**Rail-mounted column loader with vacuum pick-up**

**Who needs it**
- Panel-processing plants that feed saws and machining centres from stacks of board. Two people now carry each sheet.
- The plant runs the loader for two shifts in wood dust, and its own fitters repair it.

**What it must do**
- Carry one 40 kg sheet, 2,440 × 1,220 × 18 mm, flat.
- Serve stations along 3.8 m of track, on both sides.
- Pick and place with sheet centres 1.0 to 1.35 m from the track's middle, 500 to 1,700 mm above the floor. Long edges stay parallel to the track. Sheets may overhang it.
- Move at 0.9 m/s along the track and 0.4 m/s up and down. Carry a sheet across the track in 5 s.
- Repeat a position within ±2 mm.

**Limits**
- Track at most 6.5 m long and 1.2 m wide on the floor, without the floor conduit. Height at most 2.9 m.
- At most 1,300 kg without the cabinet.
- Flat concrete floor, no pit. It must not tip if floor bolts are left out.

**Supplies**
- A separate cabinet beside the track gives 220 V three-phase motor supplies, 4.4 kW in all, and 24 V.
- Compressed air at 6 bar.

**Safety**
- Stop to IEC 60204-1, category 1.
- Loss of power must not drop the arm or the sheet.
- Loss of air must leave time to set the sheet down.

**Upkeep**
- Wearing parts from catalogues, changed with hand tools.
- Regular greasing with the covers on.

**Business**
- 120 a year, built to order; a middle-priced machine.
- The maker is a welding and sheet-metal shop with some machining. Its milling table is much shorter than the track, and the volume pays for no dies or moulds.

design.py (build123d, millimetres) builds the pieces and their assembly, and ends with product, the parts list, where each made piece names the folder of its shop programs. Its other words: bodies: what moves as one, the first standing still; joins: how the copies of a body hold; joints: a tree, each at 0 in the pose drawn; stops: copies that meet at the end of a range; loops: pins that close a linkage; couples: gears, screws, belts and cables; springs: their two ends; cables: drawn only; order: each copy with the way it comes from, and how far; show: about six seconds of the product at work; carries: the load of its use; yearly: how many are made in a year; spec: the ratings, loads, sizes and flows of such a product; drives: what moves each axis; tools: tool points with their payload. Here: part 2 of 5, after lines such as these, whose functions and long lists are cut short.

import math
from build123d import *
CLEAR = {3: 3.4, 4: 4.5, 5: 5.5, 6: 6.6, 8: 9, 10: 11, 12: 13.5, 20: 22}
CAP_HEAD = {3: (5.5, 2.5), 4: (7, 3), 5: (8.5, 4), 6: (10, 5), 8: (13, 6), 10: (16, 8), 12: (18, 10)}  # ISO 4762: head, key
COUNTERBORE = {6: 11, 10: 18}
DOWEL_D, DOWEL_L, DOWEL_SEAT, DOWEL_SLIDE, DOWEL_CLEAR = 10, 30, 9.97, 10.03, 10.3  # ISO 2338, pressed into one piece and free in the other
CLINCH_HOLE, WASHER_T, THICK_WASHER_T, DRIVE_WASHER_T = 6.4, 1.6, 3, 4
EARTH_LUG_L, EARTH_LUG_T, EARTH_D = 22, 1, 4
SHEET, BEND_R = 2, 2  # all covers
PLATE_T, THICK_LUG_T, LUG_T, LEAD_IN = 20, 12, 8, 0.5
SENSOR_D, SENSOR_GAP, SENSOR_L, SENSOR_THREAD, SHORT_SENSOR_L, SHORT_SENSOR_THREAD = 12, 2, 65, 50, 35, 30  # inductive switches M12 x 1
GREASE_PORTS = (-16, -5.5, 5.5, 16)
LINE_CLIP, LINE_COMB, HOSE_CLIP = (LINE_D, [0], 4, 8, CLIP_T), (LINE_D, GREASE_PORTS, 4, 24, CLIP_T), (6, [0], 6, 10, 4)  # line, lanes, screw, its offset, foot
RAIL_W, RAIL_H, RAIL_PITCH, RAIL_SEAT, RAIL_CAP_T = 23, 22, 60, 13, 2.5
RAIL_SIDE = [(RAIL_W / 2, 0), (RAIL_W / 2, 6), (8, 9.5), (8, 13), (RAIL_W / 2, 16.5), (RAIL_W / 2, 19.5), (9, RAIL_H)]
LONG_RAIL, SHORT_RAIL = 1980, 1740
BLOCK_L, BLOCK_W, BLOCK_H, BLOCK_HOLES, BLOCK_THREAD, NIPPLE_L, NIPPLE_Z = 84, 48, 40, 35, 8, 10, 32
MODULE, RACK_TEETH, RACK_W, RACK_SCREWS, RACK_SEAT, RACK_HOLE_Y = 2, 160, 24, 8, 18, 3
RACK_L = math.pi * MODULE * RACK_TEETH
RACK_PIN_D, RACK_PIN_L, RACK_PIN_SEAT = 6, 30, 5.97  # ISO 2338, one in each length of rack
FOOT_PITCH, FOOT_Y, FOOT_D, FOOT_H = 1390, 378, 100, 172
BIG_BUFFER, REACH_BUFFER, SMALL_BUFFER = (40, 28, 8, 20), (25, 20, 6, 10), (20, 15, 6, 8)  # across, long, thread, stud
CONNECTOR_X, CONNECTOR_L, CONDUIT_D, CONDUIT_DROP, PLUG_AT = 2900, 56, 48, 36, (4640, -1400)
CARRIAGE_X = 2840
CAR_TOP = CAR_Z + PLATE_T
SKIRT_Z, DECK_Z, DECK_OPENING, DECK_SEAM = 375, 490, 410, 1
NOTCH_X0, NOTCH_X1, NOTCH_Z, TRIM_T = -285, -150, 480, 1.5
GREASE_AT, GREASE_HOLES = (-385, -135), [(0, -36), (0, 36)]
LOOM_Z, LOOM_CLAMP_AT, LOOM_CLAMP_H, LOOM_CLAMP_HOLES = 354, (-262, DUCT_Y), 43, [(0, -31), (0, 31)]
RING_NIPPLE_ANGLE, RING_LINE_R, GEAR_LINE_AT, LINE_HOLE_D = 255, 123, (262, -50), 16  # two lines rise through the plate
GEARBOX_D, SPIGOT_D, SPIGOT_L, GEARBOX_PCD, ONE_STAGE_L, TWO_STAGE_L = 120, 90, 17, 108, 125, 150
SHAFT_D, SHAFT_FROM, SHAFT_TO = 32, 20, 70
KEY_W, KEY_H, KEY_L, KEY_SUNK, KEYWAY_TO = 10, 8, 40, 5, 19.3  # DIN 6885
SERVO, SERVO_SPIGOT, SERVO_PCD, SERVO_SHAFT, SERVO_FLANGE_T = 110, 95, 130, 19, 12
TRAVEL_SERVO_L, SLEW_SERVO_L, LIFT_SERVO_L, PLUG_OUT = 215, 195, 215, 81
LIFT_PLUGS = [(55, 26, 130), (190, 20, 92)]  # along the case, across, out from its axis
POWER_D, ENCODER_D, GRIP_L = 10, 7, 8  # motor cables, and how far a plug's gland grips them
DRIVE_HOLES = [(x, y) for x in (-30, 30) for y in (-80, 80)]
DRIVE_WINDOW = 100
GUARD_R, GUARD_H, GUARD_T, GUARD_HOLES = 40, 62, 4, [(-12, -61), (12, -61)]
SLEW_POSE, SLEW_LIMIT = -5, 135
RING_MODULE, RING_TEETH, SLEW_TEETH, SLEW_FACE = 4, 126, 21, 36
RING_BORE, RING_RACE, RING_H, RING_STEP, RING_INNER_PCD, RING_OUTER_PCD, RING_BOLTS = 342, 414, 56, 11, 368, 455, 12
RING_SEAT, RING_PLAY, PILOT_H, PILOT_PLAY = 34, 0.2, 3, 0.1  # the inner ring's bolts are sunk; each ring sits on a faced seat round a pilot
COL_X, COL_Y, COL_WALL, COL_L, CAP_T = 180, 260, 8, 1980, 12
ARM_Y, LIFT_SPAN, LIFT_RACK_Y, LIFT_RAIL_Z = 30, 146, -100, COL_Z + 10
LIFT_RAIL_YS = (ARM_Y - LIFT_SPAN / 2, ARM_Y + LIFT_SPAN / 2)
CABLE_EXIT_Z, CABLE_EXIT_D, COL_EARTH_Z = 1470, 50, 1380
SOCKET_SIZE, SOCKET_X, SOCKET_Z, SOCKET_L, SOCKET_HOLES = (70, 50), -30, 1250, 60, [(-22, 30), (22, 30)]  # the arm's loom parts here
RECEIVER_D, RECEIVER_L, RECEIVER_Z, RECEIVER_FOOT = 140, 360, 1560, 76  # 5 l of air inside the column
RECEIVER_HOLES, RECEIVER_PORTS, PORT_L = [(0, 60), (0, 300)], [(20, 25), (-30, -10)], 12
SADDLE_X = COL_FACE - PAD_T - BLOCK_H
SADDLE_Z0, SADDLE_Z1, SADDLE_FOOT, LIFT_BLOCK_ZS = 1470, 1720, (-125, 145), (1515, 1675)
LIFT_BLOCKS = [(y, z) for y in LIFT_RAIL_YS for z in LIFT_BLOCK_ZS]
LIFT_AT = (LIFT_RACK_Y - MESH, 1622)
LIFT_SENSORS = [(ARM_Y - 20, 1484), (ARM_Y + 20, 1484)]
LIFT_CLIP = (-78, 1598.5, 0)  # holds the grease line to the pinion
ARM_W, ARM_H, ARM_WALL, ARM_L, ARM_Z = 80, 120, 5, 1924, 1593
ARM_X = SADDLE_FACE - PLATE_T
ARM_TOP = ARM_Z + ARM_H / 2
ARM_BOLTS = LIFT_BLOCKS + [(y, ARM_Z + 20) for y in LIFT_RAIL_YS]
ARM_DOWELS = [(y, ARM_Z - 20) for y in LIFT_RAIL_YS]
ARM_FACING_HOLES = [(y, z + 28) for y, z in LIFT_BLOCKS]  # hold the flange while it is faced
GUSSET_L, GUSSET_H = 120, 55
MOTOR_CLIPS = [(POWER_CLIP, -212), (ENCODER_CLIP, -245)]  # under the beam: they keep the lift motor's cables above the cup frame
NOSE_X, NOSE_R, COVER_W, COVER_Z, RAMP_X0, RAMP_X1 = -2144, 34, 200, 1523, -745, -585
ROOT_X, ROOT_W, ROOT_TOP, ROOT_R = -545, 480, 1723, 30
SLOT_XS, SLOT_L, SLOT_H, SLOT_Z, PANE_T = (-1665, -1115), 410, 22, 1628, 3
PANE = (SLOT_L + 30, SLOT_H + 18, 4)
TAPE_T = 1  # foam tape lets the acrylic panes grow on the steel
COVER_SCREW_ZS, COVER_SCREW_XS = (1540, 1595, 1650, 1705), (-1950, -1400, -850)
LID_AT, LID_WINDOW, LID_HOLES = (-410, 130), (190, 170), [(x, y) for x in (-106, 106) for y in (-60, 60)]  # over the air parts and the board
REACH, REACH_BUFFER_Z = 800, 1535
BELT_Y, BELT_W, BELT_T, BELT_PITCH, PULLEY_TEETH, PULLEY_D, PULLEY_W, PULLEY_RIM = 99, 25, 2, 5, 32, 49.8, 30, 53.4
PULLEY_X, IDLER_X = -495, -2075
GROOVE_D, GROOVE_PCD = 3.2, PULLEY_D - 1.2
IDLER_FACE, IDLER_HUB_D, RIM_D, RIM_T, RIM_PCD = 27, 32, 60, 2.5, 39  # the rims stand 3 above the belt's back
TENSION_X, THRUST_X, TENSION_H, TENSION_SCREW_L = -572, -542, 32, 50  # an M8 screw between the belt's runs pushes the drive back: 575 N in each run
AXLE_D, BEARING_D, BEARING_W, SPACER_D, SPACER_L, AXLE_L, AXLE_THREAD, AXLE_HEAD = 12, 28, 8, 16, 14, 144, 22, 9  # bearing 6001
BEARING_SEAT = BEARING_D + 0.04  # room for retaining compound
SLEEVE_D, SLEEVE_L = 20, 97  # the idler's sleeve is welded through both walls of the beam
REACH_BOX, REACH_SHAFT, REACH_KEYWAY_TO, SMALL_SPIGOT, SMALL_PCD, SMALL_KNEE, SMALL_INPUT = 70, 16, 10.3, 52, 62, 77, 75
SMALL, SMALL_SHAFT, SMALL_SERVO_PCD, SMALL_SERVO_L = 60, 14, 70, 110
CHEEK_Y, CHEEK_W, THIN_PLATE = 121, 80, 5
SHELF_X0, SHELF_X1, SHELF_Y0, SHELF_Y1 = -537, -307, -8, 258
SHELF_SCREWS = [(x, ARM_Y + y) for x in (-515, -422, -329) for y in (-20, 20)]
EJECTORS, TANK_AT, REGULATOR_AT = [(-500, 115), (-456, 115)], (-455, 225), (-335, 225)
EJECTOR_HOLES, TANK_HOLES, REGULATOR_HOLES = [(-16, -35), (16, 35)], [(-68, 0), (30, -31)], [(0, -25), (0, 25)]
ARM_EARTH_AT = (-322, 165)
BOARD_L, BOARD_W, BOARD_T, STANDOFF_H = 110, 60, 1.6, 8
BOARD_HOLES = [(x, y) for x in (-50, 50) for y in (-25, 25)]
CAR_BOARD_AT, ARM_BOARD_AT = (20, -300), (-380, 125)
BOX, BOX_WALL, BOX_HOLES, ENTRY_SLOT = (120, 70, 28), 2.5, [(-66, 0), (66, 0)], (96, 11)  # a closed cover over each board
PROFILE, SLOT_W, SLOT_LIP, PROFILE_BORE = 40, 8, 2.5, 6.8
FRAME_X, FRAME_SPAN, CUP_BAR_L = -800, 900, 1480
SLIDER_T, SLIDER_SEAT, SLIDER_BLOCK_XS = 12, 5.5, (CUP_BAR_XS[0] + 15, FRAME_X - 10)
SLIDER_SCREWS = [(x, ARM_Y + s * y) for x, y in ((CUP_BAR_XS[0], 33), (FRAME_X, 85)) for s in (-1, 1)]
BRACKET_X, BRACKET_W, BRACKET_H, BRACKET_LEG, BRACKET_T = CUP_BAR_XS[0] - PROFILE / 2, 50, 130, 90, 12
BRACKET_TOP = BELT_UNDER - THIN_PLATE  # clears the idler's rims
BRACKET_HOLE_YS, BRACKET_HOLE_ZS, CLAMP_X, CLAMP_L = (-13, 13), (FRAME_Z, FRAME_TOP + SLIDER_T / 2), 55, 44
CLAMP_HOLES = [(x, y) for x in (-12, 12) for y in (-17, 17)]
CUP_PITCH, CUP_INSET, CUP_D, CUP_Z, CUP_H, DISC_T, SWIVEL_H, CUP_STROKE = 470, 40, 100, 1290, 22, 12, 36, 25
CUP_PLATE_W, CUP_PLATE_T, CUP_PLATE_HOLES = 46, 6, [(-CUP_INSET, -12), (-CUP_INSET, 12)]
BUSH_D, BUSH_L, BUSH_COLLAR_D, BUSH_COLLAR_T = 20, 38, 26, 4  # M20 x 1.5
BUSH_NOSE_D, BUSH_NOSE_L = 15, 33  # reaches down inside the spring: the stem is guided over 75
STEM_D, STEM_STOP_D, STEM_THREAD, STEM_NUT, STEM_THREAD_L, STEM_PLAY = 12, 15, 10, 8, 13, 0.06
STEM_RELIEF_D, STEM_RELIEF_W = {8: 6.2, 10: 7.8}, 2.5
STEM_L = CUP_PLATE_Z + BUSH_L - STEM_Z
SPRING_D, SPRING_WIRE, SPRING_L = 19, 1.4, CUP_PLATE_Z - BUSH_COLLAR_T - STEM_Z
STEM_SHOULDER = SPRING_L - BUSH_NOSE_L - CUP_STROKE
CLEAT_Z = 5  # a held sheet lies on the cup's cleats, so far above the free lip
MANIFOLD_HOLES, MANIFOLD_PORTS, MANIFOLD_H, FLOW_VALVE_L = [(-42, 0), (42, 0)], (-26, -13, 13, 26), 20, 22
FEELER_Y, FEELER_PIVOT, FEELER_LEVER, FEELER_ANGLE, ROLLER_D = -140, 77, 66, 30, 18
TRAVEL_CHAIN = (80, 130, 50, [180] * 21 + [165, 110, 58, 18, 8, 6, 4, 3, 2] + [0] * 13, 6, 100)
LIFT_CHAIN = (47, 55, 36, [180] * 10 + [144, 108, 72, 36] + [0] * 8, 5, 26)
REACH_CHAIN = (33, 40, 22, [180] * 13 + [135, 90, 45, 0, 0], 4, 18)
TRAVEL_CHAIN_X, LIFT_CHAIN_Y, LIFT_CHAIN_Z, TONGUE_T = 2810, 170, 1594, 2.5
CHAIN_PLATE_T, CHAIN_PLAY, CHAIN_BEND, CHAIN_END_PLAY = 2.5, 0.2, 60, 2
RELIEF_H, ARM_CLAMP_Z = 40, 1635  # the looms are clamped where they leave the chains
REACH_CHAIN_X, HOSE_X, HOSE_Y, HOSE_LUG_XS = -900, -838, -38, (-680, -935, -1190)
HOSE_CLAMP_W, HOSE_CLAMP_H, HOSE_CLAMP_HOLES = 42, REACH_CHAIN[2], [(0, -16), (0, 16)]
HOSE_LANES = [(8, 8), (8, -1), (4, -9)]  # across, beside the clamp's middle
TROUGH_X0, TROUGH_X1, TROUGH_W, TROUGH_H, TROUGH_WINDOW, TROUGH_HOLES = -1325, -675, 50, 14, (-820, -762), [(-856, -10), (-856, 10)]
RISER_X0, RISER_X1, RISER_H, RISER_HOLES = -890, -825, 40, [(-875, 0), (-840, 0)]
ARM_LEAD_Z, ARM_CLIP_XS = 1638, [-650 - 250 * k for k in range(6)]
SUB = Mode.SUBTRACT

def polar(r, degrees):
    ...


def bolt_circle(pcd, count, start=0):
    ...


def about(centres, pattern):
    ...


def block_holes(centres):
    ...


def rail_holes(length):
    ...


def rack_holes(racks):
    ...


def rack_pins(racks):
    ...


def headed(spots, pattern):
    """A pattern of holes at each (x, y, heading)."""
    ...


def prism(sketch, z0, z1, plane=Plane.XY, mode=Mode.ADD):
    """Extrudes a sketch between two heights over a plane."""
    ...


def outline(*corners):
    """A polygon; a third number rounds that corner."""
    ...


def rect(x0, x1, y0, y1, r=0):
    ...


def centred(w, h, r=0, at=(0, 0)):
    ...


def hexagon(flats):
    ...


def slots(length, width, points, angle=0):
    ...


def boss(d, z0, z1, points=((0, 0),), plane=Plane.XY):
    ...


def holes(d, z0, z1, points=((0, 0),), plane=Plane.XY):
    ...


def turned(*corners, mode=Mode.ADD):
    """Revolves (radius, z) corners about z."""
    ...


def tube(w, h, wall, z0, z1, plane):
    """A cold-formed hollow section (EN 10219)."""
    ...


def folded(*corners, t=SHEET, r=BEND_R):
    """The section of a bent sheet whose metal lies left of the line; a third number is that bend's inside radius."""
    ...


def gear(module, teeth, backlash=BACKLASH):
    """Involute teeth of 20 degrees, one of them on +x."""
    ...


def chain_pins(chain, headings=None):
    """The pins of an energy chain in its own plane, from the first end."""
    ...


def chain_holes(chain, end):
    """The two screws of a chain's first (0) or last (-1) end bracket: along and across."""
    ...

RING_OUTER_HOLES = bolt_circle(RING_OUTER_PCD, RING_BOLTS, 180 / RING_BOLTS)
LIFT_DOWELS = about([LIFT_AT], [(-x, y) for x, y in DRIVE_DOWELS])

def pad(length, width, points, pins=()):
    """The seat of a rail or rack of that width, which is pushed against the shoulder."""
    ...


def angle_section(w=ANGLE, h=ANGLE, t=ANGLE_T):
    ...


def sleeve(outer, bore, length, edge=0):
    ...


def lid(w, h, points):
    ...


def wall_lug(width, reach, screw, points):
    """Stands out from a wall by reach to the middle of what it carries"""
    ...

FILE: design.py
# ================================================================ Saddle and arm
def make_saddle():
    y0, y1 = ARM_Y - ROOT_W / 2 + SHEET, ARM_Y + ROOT_W / 2 - SHEET
    near, far = SADDLE_FOOT
    with BuildPart() as p:  # faced on both sides; x is across the column, y is height, z = 0 is the face toward the arm
        prism(outline((near, SADDLE_Z0, 5), (far, SADDLE_Z0, 5), (far, COVER_Z, 10), (y1, COVER_Z, 3), (y1, SADDLE_Z1, 3), (y0, SADDLE_Z1, 3), (y0, COVER_Z, 3), (near, COVER_Z, 10)), 0, PLATE_T)
        prism(centred(DRIVE_WINDOW, DRIVE_WINDOW, 10, LIFT_AT), 0, PLATE_T, mode=SUB)
        holes(CLEAR[6], 0, PLATE_T, block_holes(LIFT_BLOCKS))
        holes(COUNTERBORE[6], 0, PLATE_T - RAIL_SEAT, block_holes(LIFT_BLOCKS))
        holes(12, 0, PLATE_T, ARM_BOLTS)
        holes(DOWEL_SEAT, 0, PLATE_T, ARM_DOWELS + LIFT_DOWELS)
        holes(4, PLATE_T - 8, PLATE_T, headed([LIFT_CLIP], [(0, LINE_CLIP[3])]))
        holes(8, 0, PLATE_T, about([LIFT_AT], DRIVE_HOLES))
        holes(SENSOR_D, 0, PLATE_T, LIFT_SENSORS)  # M12 x 1
        holes(5, 0, PLATE_T, about([(ARM_Y, ARM_Z)], GREASE_HOLES) + about([LIFT_AT], [(y, x) for x, y in GUARD_HOLES]))
        for y in (y0, y1 - 10):
            holes(5, y, y + 10, [(z, PLATE_T / 2) for z in COVER_SCREW_ZS], Plane.YZ)
    return p.part


def make_arm_flange():
    y0, y1, ear, z0, z1 = LIFT_RAIL_YS[0] - 22, LIFT_RAIL_YS[1] + 22, LIFT_CHAIN_Y + 40, LIFT_BLOCK_ZS[0] - 18, SADDLE_Z1 - 4
    with BuildPart() as p:  # laid out as the saddle, and faced after welding; the ear takes the lift chain and its clamp
        prism(outline((y0, z0, 5), (y1, z0, 5), (y1, ARM_CLAMP_Z - 10, 10), (ear, ARM_CLAMP_Z - 10, 5), (ear, z1, 5), (y0, z1, 5)), 0, PLATE_T)
        holes(CLEAR[12], 0, PLATE_T, ARM_BOLTS)
        holes(DOWEL_CLEAR, 0, PLATE_T, ARM_DOWELS)
        holes(CLEAR[8], 0, PLATE_T, ARM_FACING_HOLES)
        holes(5, 0, PLATE_T, [(LIFT_CHAIN_Y + y, LIFT_CHAIN_Z - x) for x, y in chain_holes(LIFT_CHAIN, -1)] + [(LIFT_CHAIN_Y + y, ARM_CLAMP_Z) for _, y in LOOM_CLAMP_HOLES])
    return p.part


def make_arm_beam():
    with BuildPart() as p:
        tube(ARM_W, ARM_H, ARM_WALL, ARM_X - ARM_L, ARM_X, Plane.YZ)
        holes(5, 0, ARM_H / 2, [(x, 0) for x in COVER_SCREW_XS] + [(x, y - ARM_Y) for x, y in SHELF_SCREWS])
        holes(SLEEVE_D + 0.2, -ARM_W / 2, ARM_W / 2, [(IDLER_X, 0)], Plane.XZ)
        holes(4, 0, ARM_W / 2, [(x, ARM_LEAD_Z - LINE_CLIP[3] - ARM_Z) for x in ARM_CLIP_XS], Plane.XZ)
        holes(4, -ARM_H / 2, 0, [(x - clip[3], 0) for clip, x in MOTOR_CLIPS])
    return p.part


def make_gusset():
    with BuildPart() as p:
        prism(outline((8, 0), (GUSSET_L, 0), (GUSSET_L, 8), (12, GUSSET_H), (0, GUSSET_H), (0, 8)), -LUG_T / 2, LUG_T / 2)
    return p.part


def make_arm_rail_pad():
    return pad(SHORT_RAIL, RAIL_W, rail_holes(SHORT_RAIL))


def make_hose_lug():
    return wall_lug(HOSE_CLAMP_W, ARM_Y - ARM_W / 2 - HOSE_Y, 4, HOSE_CLAMP_HOLES)


def make_reach_chain_lug():
    return wall_lug(REACH_CHAIN[1], ARM_Y - ARM_W / 2 - HOSE_Y, REACH_CHAIN[4], [(0, y) for _, y in chain_holes(REACH_CHAIN, 0)])


def make_switch_lug():
    return wall_lug(2 * SENSOR_D + 4, ARM_Y - ARM_W / 2 - HOSE_Y, SENSOR_D, [(0, 0)])  # M12 x 1


def make_buffer_lug():
    wall, under = ARM_Y + ARM_W / 2 - BELT_Y, ARM_Z - ARM_H / 2 - REACH_BUFFER_Z
    with BuildPart() as p:  # wraps the beam's corner and reaches under the belt
        prism(outline((wall - 20, under), (wall - 20, under - 9), (13, under - 9, 8), (13, 12, 5), (wall, 12), (wall, under, 2 * ARM_WALL - 0.5)), 0, PLATE_T)
        holes(REACH_BUFFER[2], 0, PLATE_T)
    return p.part


def make_arm_end_plate():
    w, h, r, y, z = ARM_W / 2, ARM_H / 2, 2 * ARM_WALL, BELT_Y - ARM_Y, REACH_BUFFER_Z - ARM_Z
    with BuildPart() as p:  # closes the beam; its ear takes the outer buffer
        prism(outline((-w, -h, r), (w - 20, -h), (w - 20, z - 11, 3), (y + 15, z - 11, 8), (y + 15, z + 22, 8), (w, z + 22, 8), (w, h - 2, r), (-w, h - 2, r)), -THICK_LUG_T, 0)
        holes(REACH_BUFFER[2], -THICK_LUG_T, 0, [(y, z)])
    return p.part


def make_tension_lug():
    wall, half = ARM_Y + ARM_W / 2 - BELT_Y, TENSION_H / 2
    with BuildPart() as p:  # on the beam, between the belt's runs
        prism(outline((wall, -half), (13, -half, 6), (13, half, 6), (wall, half)), 0, THICK_LUG_T)
        holes(8, 0, THICK_LUG_T)
    return p.part


def make_thrust_pad():
    wall, half = CHEEK_Y - BELT_Y, TENSION_H / 2
    with BuildPart() as p:  # on the gearbox's cheek; the tension screw bears on it
        prism(outline((wall, -half), (wall, half), (-10, half, 6), (-10, -half, 6)), 0, THICK_LUG_T)
    return p.part


def make_root_shelf():
    with BuildPart() as p:  # the tension screw pushes it along its slots
        prism(rect(SHELF_X0, SHELF_X1, SHELF_Y0, SHELF_Y1, 16), 0, THIN_PLATE)
        prism(slots(14, CLEAR[5], SHELF_SCREWS), 0, THIN_PLATE, mode=SUB)
        holes(4, 0, THIN_PLATE, about(EJECTORS, EJECTOR_HOLES) + about([TANK_AT], TANK_HOLES) + about([REGULATOR_AT], REGULATOR_HOLES) + [ARM_EARTH_AT])
        holes(4, 0, THIN_PLATE, about([ARM_BOARD_AT], [(y, x) for x, y in BOX_HOLES]))
        holes(3, 0, THIN_PLATE, about([ARM_BOARD_AT], [(y, x) for x, y in BOARD_HOLES]))
    return p.part


def make_gearbox_cheek():
    half, front = CHEEK_W / 2, THRUST_X - PULLEY_X - 8
    with BuildPart() as p:
        prism(outline((front, -ARM_H / 2), (half, -ARM_H / 2), (half, half, 12), (front, half, 12)), -THIN_PLATE, 0)
        holes(SMALL_SPIGOT, -THIN_PLATE, 0)
        chamfer(p.edges().filter_by(GeomType.CIRCLE).group_by(SortBy.RADIUS)[-1].sort_by(Axis.Z)[-1], 0.5)
        holes(CLEAR[5], -THIN_PLATE, 0, bolt_circle(SMALL_PCD, 4, 45))
    return p.part


def belt_teeth():
    """The section of an HTD 5M wheel."""
    with BuildSketch(mode=Mode.PRIVATE) as s:
        Circle(PULLEY_D / 2)
        with Locations(*bolt_circle(GROOVE_PCD, PULLEY_TEETH)):
            Circle(GROOVE_D / 2, mode=SUB)
    return s.sketch


def make_idler():
    z, seat, face = PULLEY_W / 2, BEARING_SEAT / 2, IDLER_FACE / 2
    half = [(0, z), (seat + LEAD_IN, z), (seat, z - LEAD_IN), (seat, z - BEARING_W), (seat - 1.5, z - BEARING_W)]
    with BuildPart() as p:  # from toothed pulley bar
        prism(belt_teeth(), -face, face)
        boss(IDLER_HUB_D - PILOT_PLAY, -z, z)
        turned(*half, *[(a, -b) for a, b in half[::-1]], mode=SUB)
        holes(3, face - 7, face, bolt_circle(RIM_PCD, 3))
        holes(3, -face, 7 - face, bolt_circle(RIM_PCD, 3))
    return p.part


def make_idler_rim():
    r, bore = RIM_D / 2, IDLER_HUB_D / 2
    with BuildPart() as p:  # flared toward the belt
        turned((bore, 0), (r - 4, 0), (r, 1), (r, RIM_T), (bore, RIM_T))
        holes(CLEAR[3], 0, RIM_T, bolt_circle(RIM_PCD, 3))
    return p.part


def make_idler_axle():
    r, head = AXLE_D / 2, SPACER_D / 2
    with BuildPart() as p:  # M12 at its tip, a tommy hole in its head
        turned((0, -AXLE_HEAD), (head, -AXLE_HEAD), (head, 0), (r, 0), (r, AXLE_L - 1), (r - 1, AXLE_L), (0, AXLE_L))
        holes(4, -head, head, [(0, -AXLE_HEAD / 2)], Plane.XZ)
    return p.part


def make_idler_spacer():
    return sleeve(SPACER_D, AXLE_D + 0.2, SPACER_L, 0.3)


def make_axle_sleeve():
    return sleeve(SLEEVE_D, AXLE_D + 0.2, SLEEVE_L, (SLEEVE_D - SPACER_D) / 2)


def cover_plan(side, inset=0):
    """One side of the arm cover seen from above, from nose to saddle."""
    narrow, wide = side * (COVER_W / 2 - inset), side * (ROOT_W / 2 - inset)
    return [(NOSE_X, narrow), (ROOT_X + inset, narrow, ROOT_R + inset), (ROOT_X + inset, wide, ROOT_R), (SADDLE_X, wide)]


def cover_side(side):
    top = ARM_TOP + SHEET
    with BuildPart() as p:
        prism(folded(*cover_plan(side)[::-side]), COVER_Z, ROOT_TOP)
        prism(outline((NOSE_X, COVER_Z), (SADDLE_X, COVER_Z), (SADDLE_X, ROOT_TOP), (RAMP_X1, ROOT_TOP), (RAMP_X0, top), (NOSE_X, top, NOSE_R)), -ROOT_W, ROOT_W, Plane.XZ, Mode.INTERSECT)
        prism(slots(SLOT_L, SLOT_H, [(x, SLOT_Z) for x in SLOT_XS]), -ROOT_W, ROOT_W, Plane.XZ, SUB)
        holes(CLEAR[5], -ROOT_W, ROOT_W, [(SADDLE_X - PLATE_T / 2, z) for z in COVER_SCREW_ZS], Plane.XZ)
    return p.part


def make_near_arm_side():
    return cover_side(-1)


def make_far_arm_side():
    return cover_side(1)


def make_arm_top():
    top, chain_y, motor_y = ARM_TOP + SHEET, LIFT_CHAIN_Y - ARM_Y, LIFT_AT[0] - ARM_Y
    with BuildPart() as p:
        prism(folded((SADDLE_X, ROOT_TOP), (RAMP_X1, ROOT_TOP), (RAMP_X0, top), (NOSE_X, top, NOSE_R - SHEET), (NOSE_X, COVER_Z)), -ROOT_W, ROOT_W, Plane.XZ)
        prism(outline(*cover_plan(-1, SHEET), *cover_plan(1, SHEET)[::-1]), COVER_Z, ROOT_TOP, mode=Mode.INTERSECT)
        prism(rect(ROOT_X + 16, ROOT_X + 200, motor_y - 20, motor_y + 88, 10), ARM_TOP, ROOT_TOP, mode=SUB)  # for the lift motor's plugs
        prism(rect(ARM_X - 44, 0, chain_y - 34, chain_y + 34, 5), ARM_TOP, ROOT_TOP, mode=SUB)  # for the lift chain
        holes(CLEAR[5], ARM_TOP, top, [(x, 0) for x in COVER_SCREW_XS])
        prism(centred(*LID_WINDOW, 10, LID_AT), ARM_TOP, ROOT_TOP, mode=SUB)
        holes(CLINCH_HOLE, ARM_TOP, ROOT_TOP, about([LID_AT], LID_HOLES))
    return p.part


def make_service_lid():
    return lid(LID_WINDOW[0] + 40, LID_WINDOW[1] + 20, LID_HOLES)


def make_slot_pane():
    with BuildPart() as p:
        prism(centred(*PANE), 0, PANE_T)
    return p.part


def make_pane_tape():
    with BuildPart() as p:
        prism(centred(*PANE), 0, TAPE_T)
        prism(slots(SLOT_L, SLOT_H, [(0, 0)]), 0, TAPE_T, mode=SUB)
    return p.part


def make_distribution_board():
    with BuildPart() as p:
        prism(centred(BOARD_L, BOARD_W), 0, BOARD_T)
        holes(3.2, 0, BOARD_T, BOARD_HOLES)
    return p.part


# ================================================================ Slider and cup frame
def make_slider_plate():
    centres = [(x, 0) for x in SLIDER_BLOCK_XS]
    with BuildPart() as p:
        prism(outline((BRACKET_X, -42, 5), (BRACKET_X + 100, -42, 20), (HOSE_X - 30, -100, 20), (FRAME_X + 35, -100, 8), (FRAME_X + 35, 100, 8), (BRACKET_X, 100, 5)), 0, SLIDER_T)
        holes(6, BRACKET_X, BRACKET_X + 16, [(BELT_Y - ARM_Y + y, SLIDER_T / 2) for y in BRACKET_HOLE_YS], Plane.YZ)
        holes(CLEAR[6], 0, SLIDER_T, block_holes(centres) + [(x, y - ARM_Y) for x, y in SLIDER_SCREWS])
        holes(COUNTERBORE[6], 0, SLIDER_T - SLIDER_SEAT, block_holes(centres))
        holes(CLEAR[6], 0, SLIDER_T, about([(0, HOSE_Y - ARM_Y)], RISER_HOLES))
    return p.part


def riser_screws():
    """The M4 screws of the reach chain's first bracket and of the hose clamp behind it."""
    return about([(REACH_CHAIN_X, 0)], chain_holes(REACH_CHAIN, 0)) + about([(HOSE_X, 0)], HOSE_CLAMP_HOLES)


def make_trough_riser():
    with BuildPart() as p:
        prism(rect(RISER_X0, RISER_X1, -TROUGH_W / 2, TROUGH_W / 2), -RISER_H, 0)
        holes(6, -RISER_H, 15 - RISER_H, RISER_HOLES)
        holes(5, -10, 0, TROUGH_HOLES)
        holes(4, -13, 0, riser_screws())
    return p.part


def make_chain_trough():
    half = TROUGH_W / 2
    with BuildPart() as p:  # the hoses leave through its window
        prism(folded((-half, TROUGH_H), (-half, 0), (half, 0), (half, TROUGH_H)), TROUGH_X0, TROUGH_X1, Plane.YZ)
        prism(rect(*TROUGH_WINDOW, -14, 14, 4), 0, SHEET, mode=SUB)
        holes(CLEAR[5], 0, SHEET, TROUGH_HOLES)
        holes(CLEAR[4], 0, SHEET, riser_screws())
    return p.part


def make_belt_bracket():
    with BuildPart() as p:  # screwed to the cup bar and to the slider plate's edge
        prism(angle_section(BRACKET_LEG, BRACKET_H, BRACKET_T), -BRACKET_W / 2, BRACKET_W / 2, Plane.YZ)
        holes(CLEAR[6], -BRACKET_T, 0, [(y, BRACKET_TOP - z) for y in BRACKET_HOLE_YS for z in BRACKET_HOLE_ZS], Plane.XZ)
        holes(5, 0, BRACKET_T, [(y, BRACKET_T + CLAMP_X + x) for x, y in CLAMP_HOLES])
    return p.part


def make_clamp_base():
    with BuildPart() as p:
        prism(centred(CLAMP_L, BRACKET_W, 2), -THIN_PLATE, 0)
        holes(CLEAR[5], -THIN_PLATE, 0, CLAMP_HOLES)
    return p.part


def profile_corners():
    """The outline of the slotted profile."""
    h, mouth = PROFILE / 2, SLOT_W / 2 + 0.1
    slot = [(h, mouth), (h - SLOT_LIP, mouth), (h - SLOT_LIP, 10), (13, 10), (7.5, 4.5)]
    face = [(h, 1.5 - h), *[(x, -y) for x, y in slot], *slot[::-1], (h, h - 1.5)]
    return [(x * c - y * s, x * s + y * c) for c, s in ((1, 0), (0, 1), (-1, 0), (0, -1)) for x, y in face]


def profile_bar(length):
    with BuildPart() as p:
        prism(outline(*profile_corners()), -length / 2, length / 2, Plane.YZ)
        holes(PROFILE_BORE, -length / 2, length / 2, plane=Plane.YZ)
    return p.part


def make_cup_bar():
    return profile_bar(CUP_BAR_L)


def make_frame_bar():
    return profile_bar(FRAME_SPAN - PROFILE)


def make_cup_plate():
    with BuildPart() as p:
        prism(rect(-CUP_INSET - PROFILE / 2, 20, -CUP_PLATE_W / 2, CUP_PLATE_W / 2, 5), 0, CUP_PLATE_T)
        holes(BUSH_D + 0.5, 0, CUP_PLATE_T)
        holes(CLEAR[6], 0, CUP_PLATE_T, CUP_PLATE_HOLES)
    return p.part


def make_stem_bush():
    r, collar, bore, nose, end = BUSH_D / 2, BUSH_COLLAR_D / 2, STEM_D / 2, BUSH_NOSE_D / 2, -BUSH_COLLAR_T - BUSH_NOSE_L
    with BuildPart() as p:
        turned((bore, end), (nose - 0.3, end), (nose, end + 0.3), (nose, -BUSH_COLLAR_T), (collar, -BUSH_COLLAR_T), (collar, 0), (r, 0), (r, BUSH_L - 1), (r - 1, BUSH_L), (bore, BUSH_L))
    return p.part


def stem_stud(d):
    """A threaded end with its relief, from the shoulder out."""
    neck = STEM_RELIEF_D[d] / 2
    return [(neck, 0), (neck, STEM_RELIEF_W), (d / 2, STEM_RELIEF_W), (d / 2, STEM_THREAD_L - 1), (d / 2 - 1, STEM_THREAD_L), (0, STEM_THREAD_L)]


def make_cup_stem():
    r, stop, shoulder = (STEM_D - STEM_PLAY) / 2, STEM_STOP_D / 2, STEM_SHOULDER
    with BuildPart() as p:  # M10 for the cup, M8 for the nut; the shoulder ends the stroke
        turned(*[(x, -z) for x, z in stem_stud(STEM_THREAD)[::-1]], (stop, 0), (stop, shoulder), (r, shoulder), (r, STEM_L - 0.3), (r - 0.3, STEM_L), *about([(0, STEM_L)], stem_stud(STEM_NUT)))
    return p.part


def make_stem_spring():
    return sleeve(SPRING_D, SPRING_D - 2 * SPRING_WIRE, SPRING_L)


# ================================================================ Bought: guides and gearing
def rail_section(play=0):
    side = [(y + play, z + play * (z > 19)) for y, z in RAIL_SIDE]
    return outline(*side, *[(-y, z) for y, z in side[::-1]])


def make_rail(length):
    with BuildPart() as p:
        prism(rail_section(), 0, length, Plane.YZ)
        holes(7, 0, RAIL_H, rail_holes(length))
        holes(COUNTERBORE[6], RAIL_SEAT, RAIL_H, rail_holes(length))
    return p.part


def make_rail_cap():
    with BuildPart() as p:
        boss(COUNTERBORE[6], -RAIL_CAP_T, 0)
    return p.part


def make_guide_block():
    with BuildPart() as p:
        prism(centred(58, BLOCK_W), 5.5, BLOCK_H)
        prism(centred(BLOCK_L, BLOCK_W - 2, 2), 6, BLOCK_H - 1)  # end caps with wipers
        boss(7, 0, BLOCK_L / 2 + NIPPLE_L, [(0, NIPPLE_Z)], Plane.YZ)
        prism(rail_section(0.04), -BLOCK_L, BLOCK_L, Plane.YZ, SUB)
        holes(6, BLOCK_H - BLOCK_THREAD, BLOCK_H, block_holes([(0, 0)]))
    return p.part


def make_rack(lengths):
    pitch, line, slope = math.pi * MODULE, MODULE - RACK_W / 2, math.tan(math.radians(20))
    tooth = [(side * (pitch / 4 + depth * slope), line + depth) for side, depth in ((-1, 1.25 * MODULE), (-1, -MODULE), (1, -MODULE), (1, 1.25 * MODULE))]
    teeth = about([((k + 0.5) * pitch, 0) for k in range(lengths * RACK_TEETH)], tooth)
    with BuildPart() as p:  # the butted lengths are drawn as one
        prism(outline((0, RACK_W / 2), (0, tooth[0][1]), *teeth, (lengths * RACK_L, tooth[0][1]), (lengths * RACK_L, RACK_W / 2)), 0, RACK_W)
        holes(7, 0, RACK_W, rack_holes(lengths))
        holes(COUNTERBORE[6], RACK_SEAT, RACK_W, rack_holes(lengths))
        holes(RACK_PIN_D, 0, RACK_W, rack_pins(lengths))
    return p.part


def raceway(play):
    """The ball race of the slewing ring as a ridge"""
    r, z = RING_RACE / 2 + play, RING_H / 2
    return [(r, z - 8), (r + 8, z), (r, z + 8)]


def make_slew_inner_ring():
    top = RING_H - RING_STEP
    with BuildPart() as p:
        turned((RING_BORE / 2, 0), (RING_RACE / 2, 0), *raceway(0), (RING_RACE / 2, top), (RING_BORE / 2, top))
        holes(CLEAR[10], 0, top, bolt_circle(RING_INNER_PCD, RING_BOLTS))
        holes(COUNTERBORE[10], RING_SEAT, top, bolt_circle(RING_INNER_PCD, RING_BOLTS))
        boss(7, RING_BORE / 2 - NIPPLE_L, RING_BORE / 2 + 1, [(0, RING_H / 2)], Plane.YZ.rotated((0, 0, RING_NIPPLE_ANGLE)))  # feeds the race
    return p.part


def make_slew_gear_ring():
    r = (RING_RACE + RING_PLAY) / 2
    with BuildPart() as p:
        prism(gear(RING_MODULE, RING_TEETH), RING_STEP, RING_H)
        turned((0, 0), (r, 0), *raceway(RING_PLAY / 2), (r, RING_H), (0, RING_H), mode=SUB)
        holes(10, RING_H - 20, RING_H, RING_OUTER_HOLES)
    return p.part


def carrier_corners(play=0):
    """A large gearbox's output journal and planet carrier."""
    return [(20 + play, -SHAFT_FROM), (20 + play, 30 - play), (42 + play, 30 - play), (42 + play, 60 + play), (0, 60 + play)]


def make_gearbox(length):
    with BuildPart() as p:
        turned((0, -SPIGOT_L), (SPIGOT_D / 2 - 1, -SPIGOT_L), (SPIGOT_D / 2 - 0.02, 1 - SPIGOT_L), (SPIGOT_D / 2 - 0.02, 0), (GEARBOX_D / 2, 0), (GEARBOX_D / 2, length - 40), (0, length - 40))
        prism(centred(SERVO + 4, SERVO + 4, 8), length - 40, length)
        turned((0, -SHAFT_FROM), *carrier_corners(0.05), mode=SUB)
        holes(20.1, 60, length)
        holes(44.1, length - 60.05, length - 7.95)
        holes(36, length - 8, length)
        holes(SERVO_SPIGOT, length - 6, length)
        holes(8, 0, 16, bolt_circle(GEARBOX_PCD, 4, 45))
        holes(8, length - 16, length, bolt_circle(SERVO_PCD, 4, 45))
    return p.part


def key_outline():
    return slots(KEY_L, KEY_W, [(0, -(SHAFT_FROM + SHAFT_TO) / 2)], 90)


def make_gearbox_output():
    r = SHAFT_D / 2 - 0.01
    with BuildPart() as p:
        turned((0, -SHAFT_TO), (r - 1, -SHAFT_TO), (r, 1 - SHAFT_TO), (r, -SHAFT_FROM), *carrier_corners())
        prism(key_outline(), SHAFT_D / 2 - KEY_SUNK, SHAFT_D, Plane.YZ, SUB)
        holes(12, -SHAFT_TO, 28 - SHAFT_TO)
    return p.part

def make_gearbox_input(length):
    with BuildPart() as p:  # sun shaft and keyed hub
        boss(20, 60.1, length - 60)
        boss(44, length - 60, length - 8)
        holes(SERVO_SHAFT, length - 56, length)
        prism(rect(0, 12.3, -3, 3), length - 56, length, mode=SUB)
    return p.part


def make_key():
    with BuildPart() as p:
        prism(key_outline(), SHAFT_D / 2 - KEY_SUNK, SHAFT_D / 2 - KEY_SUNK + KEY_H, Plane.YZ)
    return p.part


def servo_case(size, spigot, pcd, hole, shaft, flange, length):
    """Flange, fluted body and encoder cap, with the rotor's room."""
    prism(centred(size, size, 4), 0, length - 22)
    boss(size - 12, length - 22, length)
    holes(3 * hole, flange, length, bolt_circle(pcd + hole, 4, 45))
    holes(hole, 0, flange, bolt_circle(pcd, 4, 45))
    boss(spigot - 0.04, -3, 0)
    holes(shaft + 0.08, -3, 20)
    holes(size / 2 + 0.1, 19.95, length - 39.95)


def make_servo(length):
    with BuildPart() as p:
        servo_case(SERVO, SERVO_SPIGOT, SERVO_PCD, CLEAR[8], SERVO_SHAFT, SERVO_FLANGE_T, length)
        boss(22, -PLUG_OUT, 5 - SERVO / 2, [(x, length - 45) for x in (-14, 14)], Plane.XZ)  # keyed elbow plugs for power and encoder
        for x, d in ((-14, POWER_D), (14, ENCODER_D)):
            boss(25, length - 80, length - 30, [(x, PLUG_OUT)])
            holes(d, length - 80, length - 80 + GRIP_L, [(x, PLUG_OUT)])
    return p.part


def make_lift_servo():
    with BuildPart() as p:
        servo_case(SERVO, SERVO_SPIGOT, SERVO_PCD, CLEAR[8], SERVO_SHAFT, SERVO_FLANGE_T, LIFT_SERVO_L)
        for (z, d, out), lead in zip(LIFT_PLUGS, (POWER_D, ENCODER_D)):  # keyed straight plugs for power with brake, and encoder
            boss(d, -out, 20 - SERVO / 2, [(0, z)], Plane.XZ)
            holes(lead, -out, GRIP_L - out, [(0, z)], Plane.XZ)
    return p.part


def make_reach_servo():
    with BuildPart() as p:
        servo_case(SMALL, 50, SMALL_SERVO_PCD, CLEAR[5], SMALL_SHAFT, 8, SMALL_SERVO_L)
        boss(14, SMALL_SERVO_L, SMALL_SERVO_L + 15, [(-11, 0), (11, 0)])
        holes(ENCODER_D, SMALL_SERVO_L + 15 - GRIP_L, SMALL_SERVO_L + 15, [(-11, 0), (11, 0)])
    return p.part


def make_rotor(length, size=SERVO, shaft=SERVO_SHAFT, out=55, key=6):
    with BuildPart() as p:
        boss(shaft - 0.02, -out, 20)
        chamfer(p.edges().sort_by(Axis.Z)[0], 0.5)
        boss(size / 2, 20, length - 40)
        prism(rect(0, shaft / 2 + 2, 0.01 - key / 2, key / 2 - 0.01), 3 - out, -10)
    return p.part


def make_reach_gearbox():
    knee, half = [(0, SMALL_KNEE)], REACH_BOX / 2 + 1
    with BuildPart() as p:
        boss(SMALL_SPIGOT - 0.04, -3, 0)
        boss(REACH_BOX, 0, SMALL_KNEE - half)
        prism(centred(2 * half, 2 * half, 4), SMALL_KNEE - half, SMALL_KNEE + half)
        prism(centred(SMALL, SMALL, 4, knee[0]), 0, SMALL_INPUT, Plane.YZ)
        holes(20.1, -3, 10)
        holes(36.1, 9.95, 40.05)
        holes(28.1, 34.95, SMALL_INPUT - 5.95, knee, Plane.YZ)
        holes(22, 40, SMALL_INPUT, knee, Plane.YZ)
        holes(50, SMALL_INPUT - 4, SMALL_INPUT, knee, Plane.YZ)
        holes(10.1, 40, SMALL_KNEE + 6)
        holes(10.1, 0, 35, knee, Plane.YZ)
        holes(5, 0, 9, bolt_circle(SMALL_PCD, 4, 45))
        holes(5, SMALL_INPUT - 10, SMALL_INPUT, about(knee, bolt_circle(SMALL_SERVO_PCD, 4, 45)), Plane.YZ)
    return p.part


def make_reach_output():
    r = REACH_SHAFT / 2 - 0.01
    with BuildPart() as p:
        turned((0, -35), (r - LEAD_IN, -35), (r, LEAD_IN - 35), (r, -5.5), (10, -5.5), (10, 10), (18, 10), (18, 40), (5, 40), (5, SMALL_KNEE + 5), (0, SMALL_KNEE + 5))
        prism(rect(0, REACH_SHAFT / 2 + 2, -2.49, 2.49), -32, -6)
    return p.part


def make_reach_input():
    with BuildPart() as p:  # on the motor's axis, z = 0 at its flange
        boss(10, 5.5 - SMALL_INPUT, -40)
        boss(28, -40, -6)
        holes(SMALL_SHAFT, -31, 0)
        prism(rect(0, 9.3, -2.5, 2.5), -31, 0, mode=SUB)
    return p.part


def make_pulley():
    z = PULLEY_W / 2
    with BuildPart() as p:
        prism(belt_teeth(), -z, z)
        boss(PULLEY_RIM, -z, 1.5 - z)
        boss(PULLEY_RIM, z - 1.5, z)
        boss(30, z, z + 6.5)
        holes(REACH_SHAFT, -z, z + 7)
        prism(rect(0, REACH_KEYWAY_TO, -2.5, 2.5), -z, z + 7, mode=SUB)
        holes(4, 0, 15, [(0, z + 3)], Plane.YZ)
    return p.part


def make_belt():
    span = PULLEY_X - IDLER_X
    with BuildPart() as p:  # its teeth are left off
        prism(slots(span + PULLEY_D + 2 * BELT_T, PULLEY_D + 2 * BELT_T, [(-span / 2, 0)]), -BELT_W / 2, BELT_W / 2)
        prism(slots(span + PULLEY_D, PULLEY_D, [(-span / 2, 0)]), -BELT_W / 2, BELT_W / 2, mode=SUB)
    return p.part


def make_belt_clamp():
    with BuildPart() as p:
        prism(centred(CLAMP_L, BRACKET_W, 2), 0, 8)
        prism(centred(CLAMP_L, BELT_W + 1), 0, BELT_T, mode=SUB)
        holes(CLEAR[5], 0, 8, CLAMP_HOLES)
    return p.part


def chain_plates(chain, pin_x, end_x, outer):
    """A pair of side plates: the outer ones have the holes, the inner ones the pins."""
    half, r, pin = chain[1] / 2, (chain[2] - 1) / 2, round(chain[2] / 4)
    for side in (-1, 1):
        depth = lambda a, b: sorted((side * (half - a), side * (half - b)))
        layer = depth(0, CHAIN_PLATE_T - CHAIN_PLAY) if outer else depth(CHAIN_PLATE_T, 2 * CHAIN_PLATE_T)
        boss(2 * r, *layer, [(pin_x, 0)], Plane.XZ)
        prism(rect(*sorted((pin_x, end_x)), -r, r), *layer, Plane.XZ)
        if outer:
            holes(pin + CHAIN_PLAY, *layer, [(pin_x, 0)], Plane.XZ)
        else:
            boss(pin, *depth(0, CHAIN_PLATE_T), [(pin_x, 0)], Plane.XZ)


def make_chain_link(chain):
    pitch, half, r = chain[0], chain[1] / 2, chain[2] / 2
    with BuildPart() as p:  # the stops between its plates are left off
        chain_plates(chain, 0, pitch - r, True)
        chain_plates(chain, pitch, r, False)
        for y in (-half, half - 2 * CHAIN_PLATE_T):
            prism(rect(r, pitch - r, 0.5 - r, r - 0.5), y, y + 2 * CHAIN_PLATE_T, Plane.XZ)
        prism(slots(pitch / 2, r / 2, [(pitch / 2, 0)]), -half, half, Plane.XZ, SUB)
        for z in (0.5 - r, r - 0.5 - TONGUE_T):  # cross bars
            prism(centred(0.4 * pitch, 2 * (half - CHAIN_PLATE_T), at=(pitch / 2, 0)), z, z + TONGUE_T)
    return p.part


def make_chain_end(chain, end, side=-1):
    """The bracket at a chain's first (0) or last (-1) pin; side is where its tongue lies."""
    points, r = about([(-chain_pins(chain)[end][0], 0)], chain_holes(chain, end)), chain[2] / 2
    length, half, tongue = points[0][0] + 10, chain[1] / 2 - (0 if end else CHAIN_PLATE_T), sorted((side * r, side * (r - TONGUE_T)))
    with BuildPart() as p:
        chain_plates(chain, 0, length, bool(end))
        prism(rect(r + 1, length, -half, half), *tongue)
        holes(CLEAR[chain[4]], *tongue, points)
    return p.part


# ================================================================ Bought: fittings, air and switches
def make_levelling_foot():
    r = FOOT_D / 2
    with BuildPart() as p:
        turned((0, 0), (r - 2, 0), (r - 2, 4), (r, 4), (r, 12, 4), (18, 24), (10, 24), (10, FOOT_H - 1.5), (8.5, FOOT_H), (0, FOOT_H))
        prism(hexagon(24), 24, 34)
    return p.part


def make_buffer(d, length, thread, stud):
    with BuildPart() as p:
        turned((0, -stud), (thread / 2, -stud), (thread / 2, 0), (d / 2, 0), (d / 2, length, d / 8), (d / 8, length), (d / 8, length / 2), (0, length / 2))
    return p.part


def make_lifting_eye():
    with BuildPart() as p:
        turned((0, -20), (6, -20), (6, 0), (15, 0), (15, 4), (9, 10), (0, 10))
        with Locations((0, 0, 28)):
            Torus(21, 6, rotation=(90, 0, 0))
    return p.part


def make_grommet():
    r = CABLE_EXIT_D / 2
    with BuildPart() as p:
        turned((r - 2, 2), (r + 4, 2), (r + 4, 0), (r, 0), (r, -COL_WALL), (r + 1, -COL_WALL), (r - 0.5, -COL_WALL - 3), (r - 2, -COL_WALL - 3))
    return p.part


def make_edge_grommet():
    edge = lambda grow: rect(NOTCH_X0 - grow, NOTCH_X1 + grow, SKIRT_Z - 20, NOTCH_Z + grow, 5 + grow)
    with BuildPart() as p:  # lines the notch where the cables enter the carriage
        prism(edge(4), -1, SHEET + 1)
        prism(edge(-TRIM_T), -1, SHEET + 1, mode=SUB)
        prism(edge(5) - edge(0), 0, SHEET, mode=SUB)
        prism(rect(NOTCH_X0 - 5, NOTCH_X1 + 5, 0, CAR_TOP + 1), -1, SHEET + 1, mode=SUB)
    return p.part


def make_column_socket():
    with BuildPart() as p:
        prism(centred(*SOCKET_SIZE, 5), 0, SOCKET_L)
        holes(6, -SOCKET_SIZE[1] / 2, 10 - SOCKET_SIZE[1] / 2, SOCKET_HOLES, Plane.XZ)
        prism(centred(SOCKET_SIZE[0] - 12, SOCKET_SIZE[1] - 12, 3), 0, 15, mode=SUB)
    return p.part


def make_column_plug():
    with BuildPart() as p:  # its gland carries the twisting length of the loom
        prism(centred(*SOCKET_SIZE, 10), -SOCKET_L, 0)
        prism(centred(SOCKET_SIZE[0] - 12, SOCKET_SIZE[1] - 12, 3), 0, 15)
    return p.part


def make_air_receiver():
    with BuildPart() as p:
        boss(RECEIVER_D, 0, RECEIVER_L)
        fillet(p.edges().filter_by(GeomType.CIRCLE), 28)
        boss(24, 0, RECEIVER_FOOT, RECEIVER_HOLES, Plane.YZ)
        holes(8, RECEIVER_FOOT - 14, RECEIVER_FOOT, RECEIVER_HOLES, Plane.YZ)
        boss(17, -PORT_L, 0, RECEIVER_PORTS)
    return p.part


def make_cable_entry(leads):
    with BuildPart() as p:  # split rubber strip that seals and grips each lead
        prism(centred(*ENTRY_SLOT, 2), -BOX_WALL, 0)
        prism(centred(ENTRY_SLOT[0] + 4, ENTRY_SLOT[1] + 4, 4), 0, 2)
        prism(centred(ENTRY_SLOT[0] + 1.5, ENTRY_SLOT[1] + 1.5, 2.5), -BOX_WALL - 1.5, -BOX_WALL)
        for d, x in leads:
            holes(d, -BOX_WALL - 1.5, 2, [(x, 0)])
    return p.part


def make_base_connector():
    with BuildPart() as p:
        prism(centred(CONNECTOR_L, TRAVEL_CHAIN[1], 4), 0, TONGUE_T)
        prism(centred(CONNECTOR_L, 84, 5), 0, 52)
        prism(centred(CONNECTOR_L, 62, 5), -CONDUIT_DROP - 31, 0)
        boss(CONDUIT_D + 8, 0, CONNECTOR_L, [(0, -CONDUIT_DROP)], Plane.YZ)
        holes(CLEAR[6], 0, TONGUE_T, [(0, y) for _, y in chain_holes(TRAVEL_CHAIN, 0)])
    return p.part


def make_cabinet_plug():
    with BuildPart() as p:
        prism(rect(-55, 55, 25, 100, 6), 0, CONDUIT_D + 12)
        boss(CONDUIT_D + 8, -25, 0, [(0, CONDUIT_D / 2 + 6)], Plane.XZ)
    return p.part


def make_proximity_switch(length, thread):
    with BuildPart() as p:  # it senses at z = 0; lamp and cable outlet follow the thread
        boss(SENSOR_D, 0, thread)
        chamfer(p.edges().filter_by(GeomType.CIRCLE), 0.6)
        boss(SENSOR_D - 2, thread, length)
    return p.part


def make_grease_distributor():
    with BuildPart() as p:
        prism(centred(20, 86, 2), 0, 16)
        boss(8, -18, 18, [(y, 8) for y in GREASE_PORTS], Plane.YZ)
        boss(7, 16, 24)  # a nipple on its face and one on its end
        boss(7, -53, -42, [(0, 8)], Plane.XZ)
        holes(CLEAR[5], 0, 16, GREASE_HOLES)
    return p.part


def eared(points):
    """Mounting ears for M4 screws."""
    for x, y in points:
        prism(rect(min(x, 0) - 5, max(x, 0) + 5, min(y, 0) - 5, max(y, 0) + 5, 2), 0, 3.5)
    holes(CLEAR[4], 0, 3.5, points)


def make_ejector():
    with BuildPart() as p:
        prism(centred(22, 84, 2), 0, 32)
        prism(rect(-8, 8, 4, 40, 1), 32, 46)  # suction and release valves
        prism(rect(-10, 10, -38, -8, 1), 32, 44)  # vacuum switch
        boss(13, -52, 52, [(0, 22)], Plane.XZ)
        boss(18, 42, 58, [(0, 22)], Plane.XZ)  # suction filter
        eared(EJECTOR_HOLES)
    return p.part


def make_air_tank():
    with BuildPart() as p:
        boss(50, -60, 60, [(0, 27)], Plane.YZ)
        fillet(p.edges().filter_by(GeomType.CIRCLE), 12)
        boss(13, 60, 72, [(0, 27)], Plane.YZ)
        boss(13, 0, 34, [(x - TANK_AT[0], 22) for x, _ in EJECTORS], Plane.XZ)
        eared(TANK_HOLES)
    return p.part


def make_regulator():
    with BuildPart() as p:
        prism(centred(36, 38, 3), 0, 40)
        boss(26, 40, 58)
        boss(15, -28, 28, [(0, 27)], Plane.YZ)
        eared(REGULATOR_HOLES)
    return p.part


def make_manifold():
    with BuildPart() as p:
        prism(centred(100, 20, 2), 0, 4)
        prism(centred(66, 20, 2), 0, MANIFOLD_H)
        boss(12, MANIFOLD_H, MANIFOLD_H + 8)
        holes(5, MANIFOLD_H - 7, MANIFOLD_H, [(x, 0) for x in MANIFOLD_PORTS])
        holes(CLEAR[6], 0, 4, MANIFOLD_HOLES)
    return p.part


def make_flow_valve():
    with BuildPart() as p:  # shuts when its cup is open to the air
        boss(5, -5, 0)
        prism(hexagon(10), 0, 8)
        boss(9.5, 8, FLOW_VALVE_L)
    return p.part


def make_saddle_clamp(height, window, screw, points):
    with BuildPart() as p:  # its rubber insert is left off
        prism(centred(16, 2 * (points[-1][1] + screw), 2), 0, height)
        prism(rect(-window / 2, window / 2, -10, height - 4, 3), -8, 8, Plane.YZ, SUB)
        holes(CLEAR[screw], 0, height, points)
    return p.part


def make_clip(d, lanes, screw, offset, foot):
    with BuildPart() as p:  # its lines run along x
        prism(rect(-6, 6, lanes[0], offset + 6), 0, foot)
        prism(rect(lanes[0] - d / 2 - 1, lanes[-1] + d / 2 + 1, 0, d + 2, 2), -6, 6, Plane.YZ)
        holes(d, -6, 6, [(y, d / 2 + 1) for y in lanes], Plane.YZ)
        holes(CLEAR[screw], 0, foot, [(0, offset)])
    return p.part


def make_earth_lug():
    with BuildPart() as p:
        prism(slots(18, 9, [(4.5, 0)]), 0, EARTH_LUG_T)
        boss(EARTH_D + 1.6, 9, EARTH_LUG_L, [(0, 3)], Plane.YZ)
        holes(CLEAR[4], 0, EARTH_LUG_T)
    return p.part


def make_hose_clamp():
    with BuildPart() as p:  # its two halves are drawn as one
        prism(centred(20, HOSE_CLAMP_W, 2), 0, HOSE_CLAMP_H)
        holes(CLEAR[4], 0, HOSE_CLAMP_H, HOSE_CLAMP_HOLES)
        for d, y in HOSE_LANES:
            holes(d, -10, 10, [(y, HOSE_CLAMP_H / 2)], Plane.YZ)
    return p.part


def make_stack_switch():
    """Hangs from z = 0, its roller level with the cups' lips. It trips at 15 of lift and lets go at 6.5, so a held sheet leaves it free."""
    middle, end = about([(0, -FEELER_PIVOT)], [polar(length, -90 - FEELER_ANGLE) for length in (FEELER_LEVER / 2, FEELER_LEVER)])
    with BuildPart() as p:  # its sprung lever is drawn rigid
        prism(rect(-15, 15, -13, 32, 2), -4, 0)
        prism(centred(30, 26, 2), -68, 0)
        prism(centred(22, 22, 2), -86, -68)
        prism(slots(FEELER_LEVER + 7, 7, [middle], 90 - FEELER_ANGLE), 11, 14, Plane.XZ)
        boss(ROLLER_D, 7, 18, [end], Plane.XZ)
        holes(CLEAR[6], -4, 0, [(0, 23)])
    return p.part


def make_suction_cup():
    r = CUP_D / 2
    with BuildPart() as p:
        turned((r, 0), (r, 1.5), (r - 9, 12), (r - 9, CUP_H), (5, CUP_H), (5, 12), (r - 16, 10), (r - 3, 0))
        boss(12, CLEAT_Z, 13, bolt_circle(r, 6))
    return p.part


def make_cup_disc():
    with BuildPart() as p:
        turned((0, 0), (38, 0), (38, 5), (30, DISC_T), (0, DISC_T))
        boss(11, DISC_T, DISC_T + 14, [(23, 0)])  # push-in elbow
        boss(10, 23, 38, [(0, DISC_T + 8)], Plane.YZ)
        holes(10, DISC_T - 9, DISC_T)
        holes(4, 0, DISC_T + 10, [(23, 0)])
        holes(3.5, 23, 38, [(0, DISC_T + 8)], Plane.YZ)
        prism(rect(0, 23, -2.5, 2.5), 0, 2, mode=SUB)
    return p.part


def make_cup_swivel():
    with BuildPart() as p:  # its ball is drawn rigid
        boss(10, -7, 0)
        prism(hexagon(19), 0, 12)
        boss(18, 12, SWIVEL_H)
        holes(STEM_THREAD, SWIVEL_H - 16, SWIVEL_H)
    return p.part


def make_corner_bracket():
    with BuildPart() as p:
        prism(outline((0, 0), (38, 0), (38, 4), (4, 38), (0, 38)), -17, 17)
        prism(rect(4, 40, 4, 40), -14, 14, mode=SUB)
        holes(CLEAR[6], 0, 4, [(24, 0)], Plane.YZ)
        holes(CLEAR[6], -4, 0, [(24, 0)], Plane.XZ)
    return p.part


# ================================================================ Bought: fasteners
def make_cap_screw(d, length):
    head, key = CAP_HEAD[d]
    with BuildPart() as p:
        turned((0, -length), (d / 2 - 0.5, -length), (d / 2, 0.5 - length), (d / 2, 0), (head / 2, 0), (head / 2, d), (0, d))
        prism(hexagon(key), 0.45 * d, d, mode=SUB)
    return p.part


def make_hex_screw(d, length, flats, head):
    with BuildPart() as p:
        turned((0, -length), (d / 2 - 0.6, -length), (d / 2, 0.6 - length), (d / 2, 0), (0, 0))
        prism(hexagon(flats), 0, head)
    return p.part


def make_button_screw():
    with BuildPart() as p:
        turned((0, -10), (2, -10), (2.5, -9.5), (2.5, 0), (4.75, 0), (4.75, 0.4), (4, 1.5), (1.9, 2.75), (0, 2.75))
        prism(hexagon(3), 1.1, 3, mode=SUB)
    return p.part


def make_pin(d, z0, z1):
    with BuildPart() as p:
        boss(d, z0, z1)
        chamfer(p.edges().filter_by(GeomType.CIRCLE), 0.4)
    return p.part


def make_nut(d, flats, height, insert=0):
    r, edge = flats / 2, flats / 16
    with BuildPart() as p:
        prism(hexagon(flats), 0, height)
        turned((d / 2, 0), (r - 0.1, 0), (1.2 * r, 1.3 * edge), (1.2 * r, height - 1.3 * edge), (r - 0.1, height), (d / 2, height), mode=Mode.INTERSECT)
        if insert:
            turned((d / 2, height), (0.94 * r, height), (0.8 * r, height + insert), (d / 2, height + insert))
    return p.part


def make_slot_nut():
    with BuildPart() as p:  # z = 0 is the profile's face
        prism(outline((-3.9, -1), (3.9, -1), (3.9, -SLOT_LIP), (8, -SLOT_LIP), (8, -6), (5, -9), (-5, -9), (-8, -6), (-8, -SLOT_LIP), (-3.9, -SLOT_LIP)), -9, 9, Plane.YZ)
        holes(6, -9, 0)
    return p.part


def make_clinch_nut():
    with BuildPart() as p:
        turned((2.5, -0.9), (CLINCH_HOLE / 2, -0.9), (CLINCH_HOLE / 2, 0), (4.35, 0), (4.35, 2), (2.5, 2))
    return p.part


def make_standoff():
    with BuildPart() as p:
        prism(hexagon(5.5), 0, STANDOFF_H)
        boss(3, -4.5, 0)
        holes(3, 2, STANDOFF_H)
    return p.part


# ================================================================ Layout, in the order of assembly
FLOOR = Location()
CAR = Pos(CARRIAGE_X, 0, 0)
COL = CAR * Rot(0, 0, SLEW_POSE)
AXES = {"+x": (1, 0, 0), "-x": (-1, 0, 0), "+y": (0, 1, 0), "-y": (0, -1, 0), "+z": (0, 0, 1), "-z": (0, 0, -1)}
UP, DOWN = AXES["+z"], AXES["-z"]
places, motors, chains, bodies = {}, {}, {}, {"bed": []}
joins, joints, loops, couples, stops, springs, order = [], [], [], [], [], [], []
bench = [order]


def at(frame, x, y, z, up="+z", along=None):
    """A place in a frame, with the piece's z toward up and its x toward along."""
    return frame * Plane((x, y, z), x_dir=AXES[along or ("+y" if up[1] == "x" else "+x")], z_dir=AXES[up]).location


def way(frame, axis="+z"):
    return [round(v, 6) for v in (frame * Pos(*AXES[axis])).position - frame.position]


def spot(frame, x=0, y=0, z=0):
    return [round(v, 4) for v in (frame * Pos(x, y, z)).position]


def copies(piece, body, spots):
    """Names the next copies of a piece, and gives them their places and their body."""
    first = len(places.setdefault(piece, []))
    places[piece] += spots
    names = [f"{piece}-{first + k + 1}" for k in range(len(spots))]
    bodies.setdefault(body, []).extend(names)
    return names


def step(names, come=None, travel=0, **words):
    bench[-1].append({"put": names, **({"from": come, "travel": travel} if come else {}), **words})
    return names


def put(piece, body, spots, axis="+z", travel=100, joined=(), how="weld"):
    """Puts copies on one by one, each from the side that its own axis names."""
    names = copies(piece, body, spots)
    for name, place in zip(names, spots):
        step([name], way(place, axis) if bench[-1] else None, travel)
        joins.extend([name, other, how] for other in joined)
    return names


def fasten(piece, body, spots, travel=60):
    """Puts screws or nuts that share a direction in one step."""
    return step(copies(piece, body, spots), way(spots[0]), travel)


def on(place, points, z=0, up="+z"):
    return [at(place, x, y, z, up) for x, y in points]


def headed_on(place, spots, up="+z"):
    return [at(place * Pos(x, y) * Rot(0, 0, heading), 0, 0, 0, up) for x, y, heading in spots]


def begin():
    bench.append([])


def finish(name, come=None, travel=0, **words):
    """Puts on what has been built on the bench since begin()."""
    steps = bench.pop()
    bench[-1].append({"group": name, "steps": steps})
    step(["@" + name], come, travel, **words)


def joint(name, kind, base, moves, place, axis="+z", **words):
    joints.append({"name": name, "type": kind, "on": base, "moves": moves, "at": spot(place), "axis": way(place, axis), **words})


def screw_down_rail(length, body, place):
    rail = put("Long rail" if length == LONG_RAIL else "Short rail", body, [place])
    fasten("Screw M6x20", body, on(place, rail_holes(length), RAIL_SEAT))
    joins.extend([cap, rail[0], "press"] for cap in fasten("Rail cap", body, on(place, rail_holes(length), RAIL_H), 20))


def screw_down_racks(piece, pads, body, place):
    """Screws and pins each length to the pad beneath it."""
    put(piece, body, [place])
    fasten("Screw M6x25", body, on(place, rack_holes(len(pads)), RACK_SEAT))
    pins = fasten("Rack pin", body, on(place, rack_pins(len(pads)), RACK_W - RACK_PIN_L - 1))
    joins.extend([pin, seat, "press"] for pin, seat in zip(pins, pads))


def clips(piece, clip, body, spots):
    put(piece, body, spots, travel=20)
    fasten("Screw M4x8", body, [place * Pos(0, clip[3], clip[4]) for place in spots], 30)


def saddle_clamps(piece, body, spots, points, height):
    put(piece, body, spots, travel=50)
    fasten("Screw M5x50", body, [screw for place in spots for screw in on(place, points, height)])
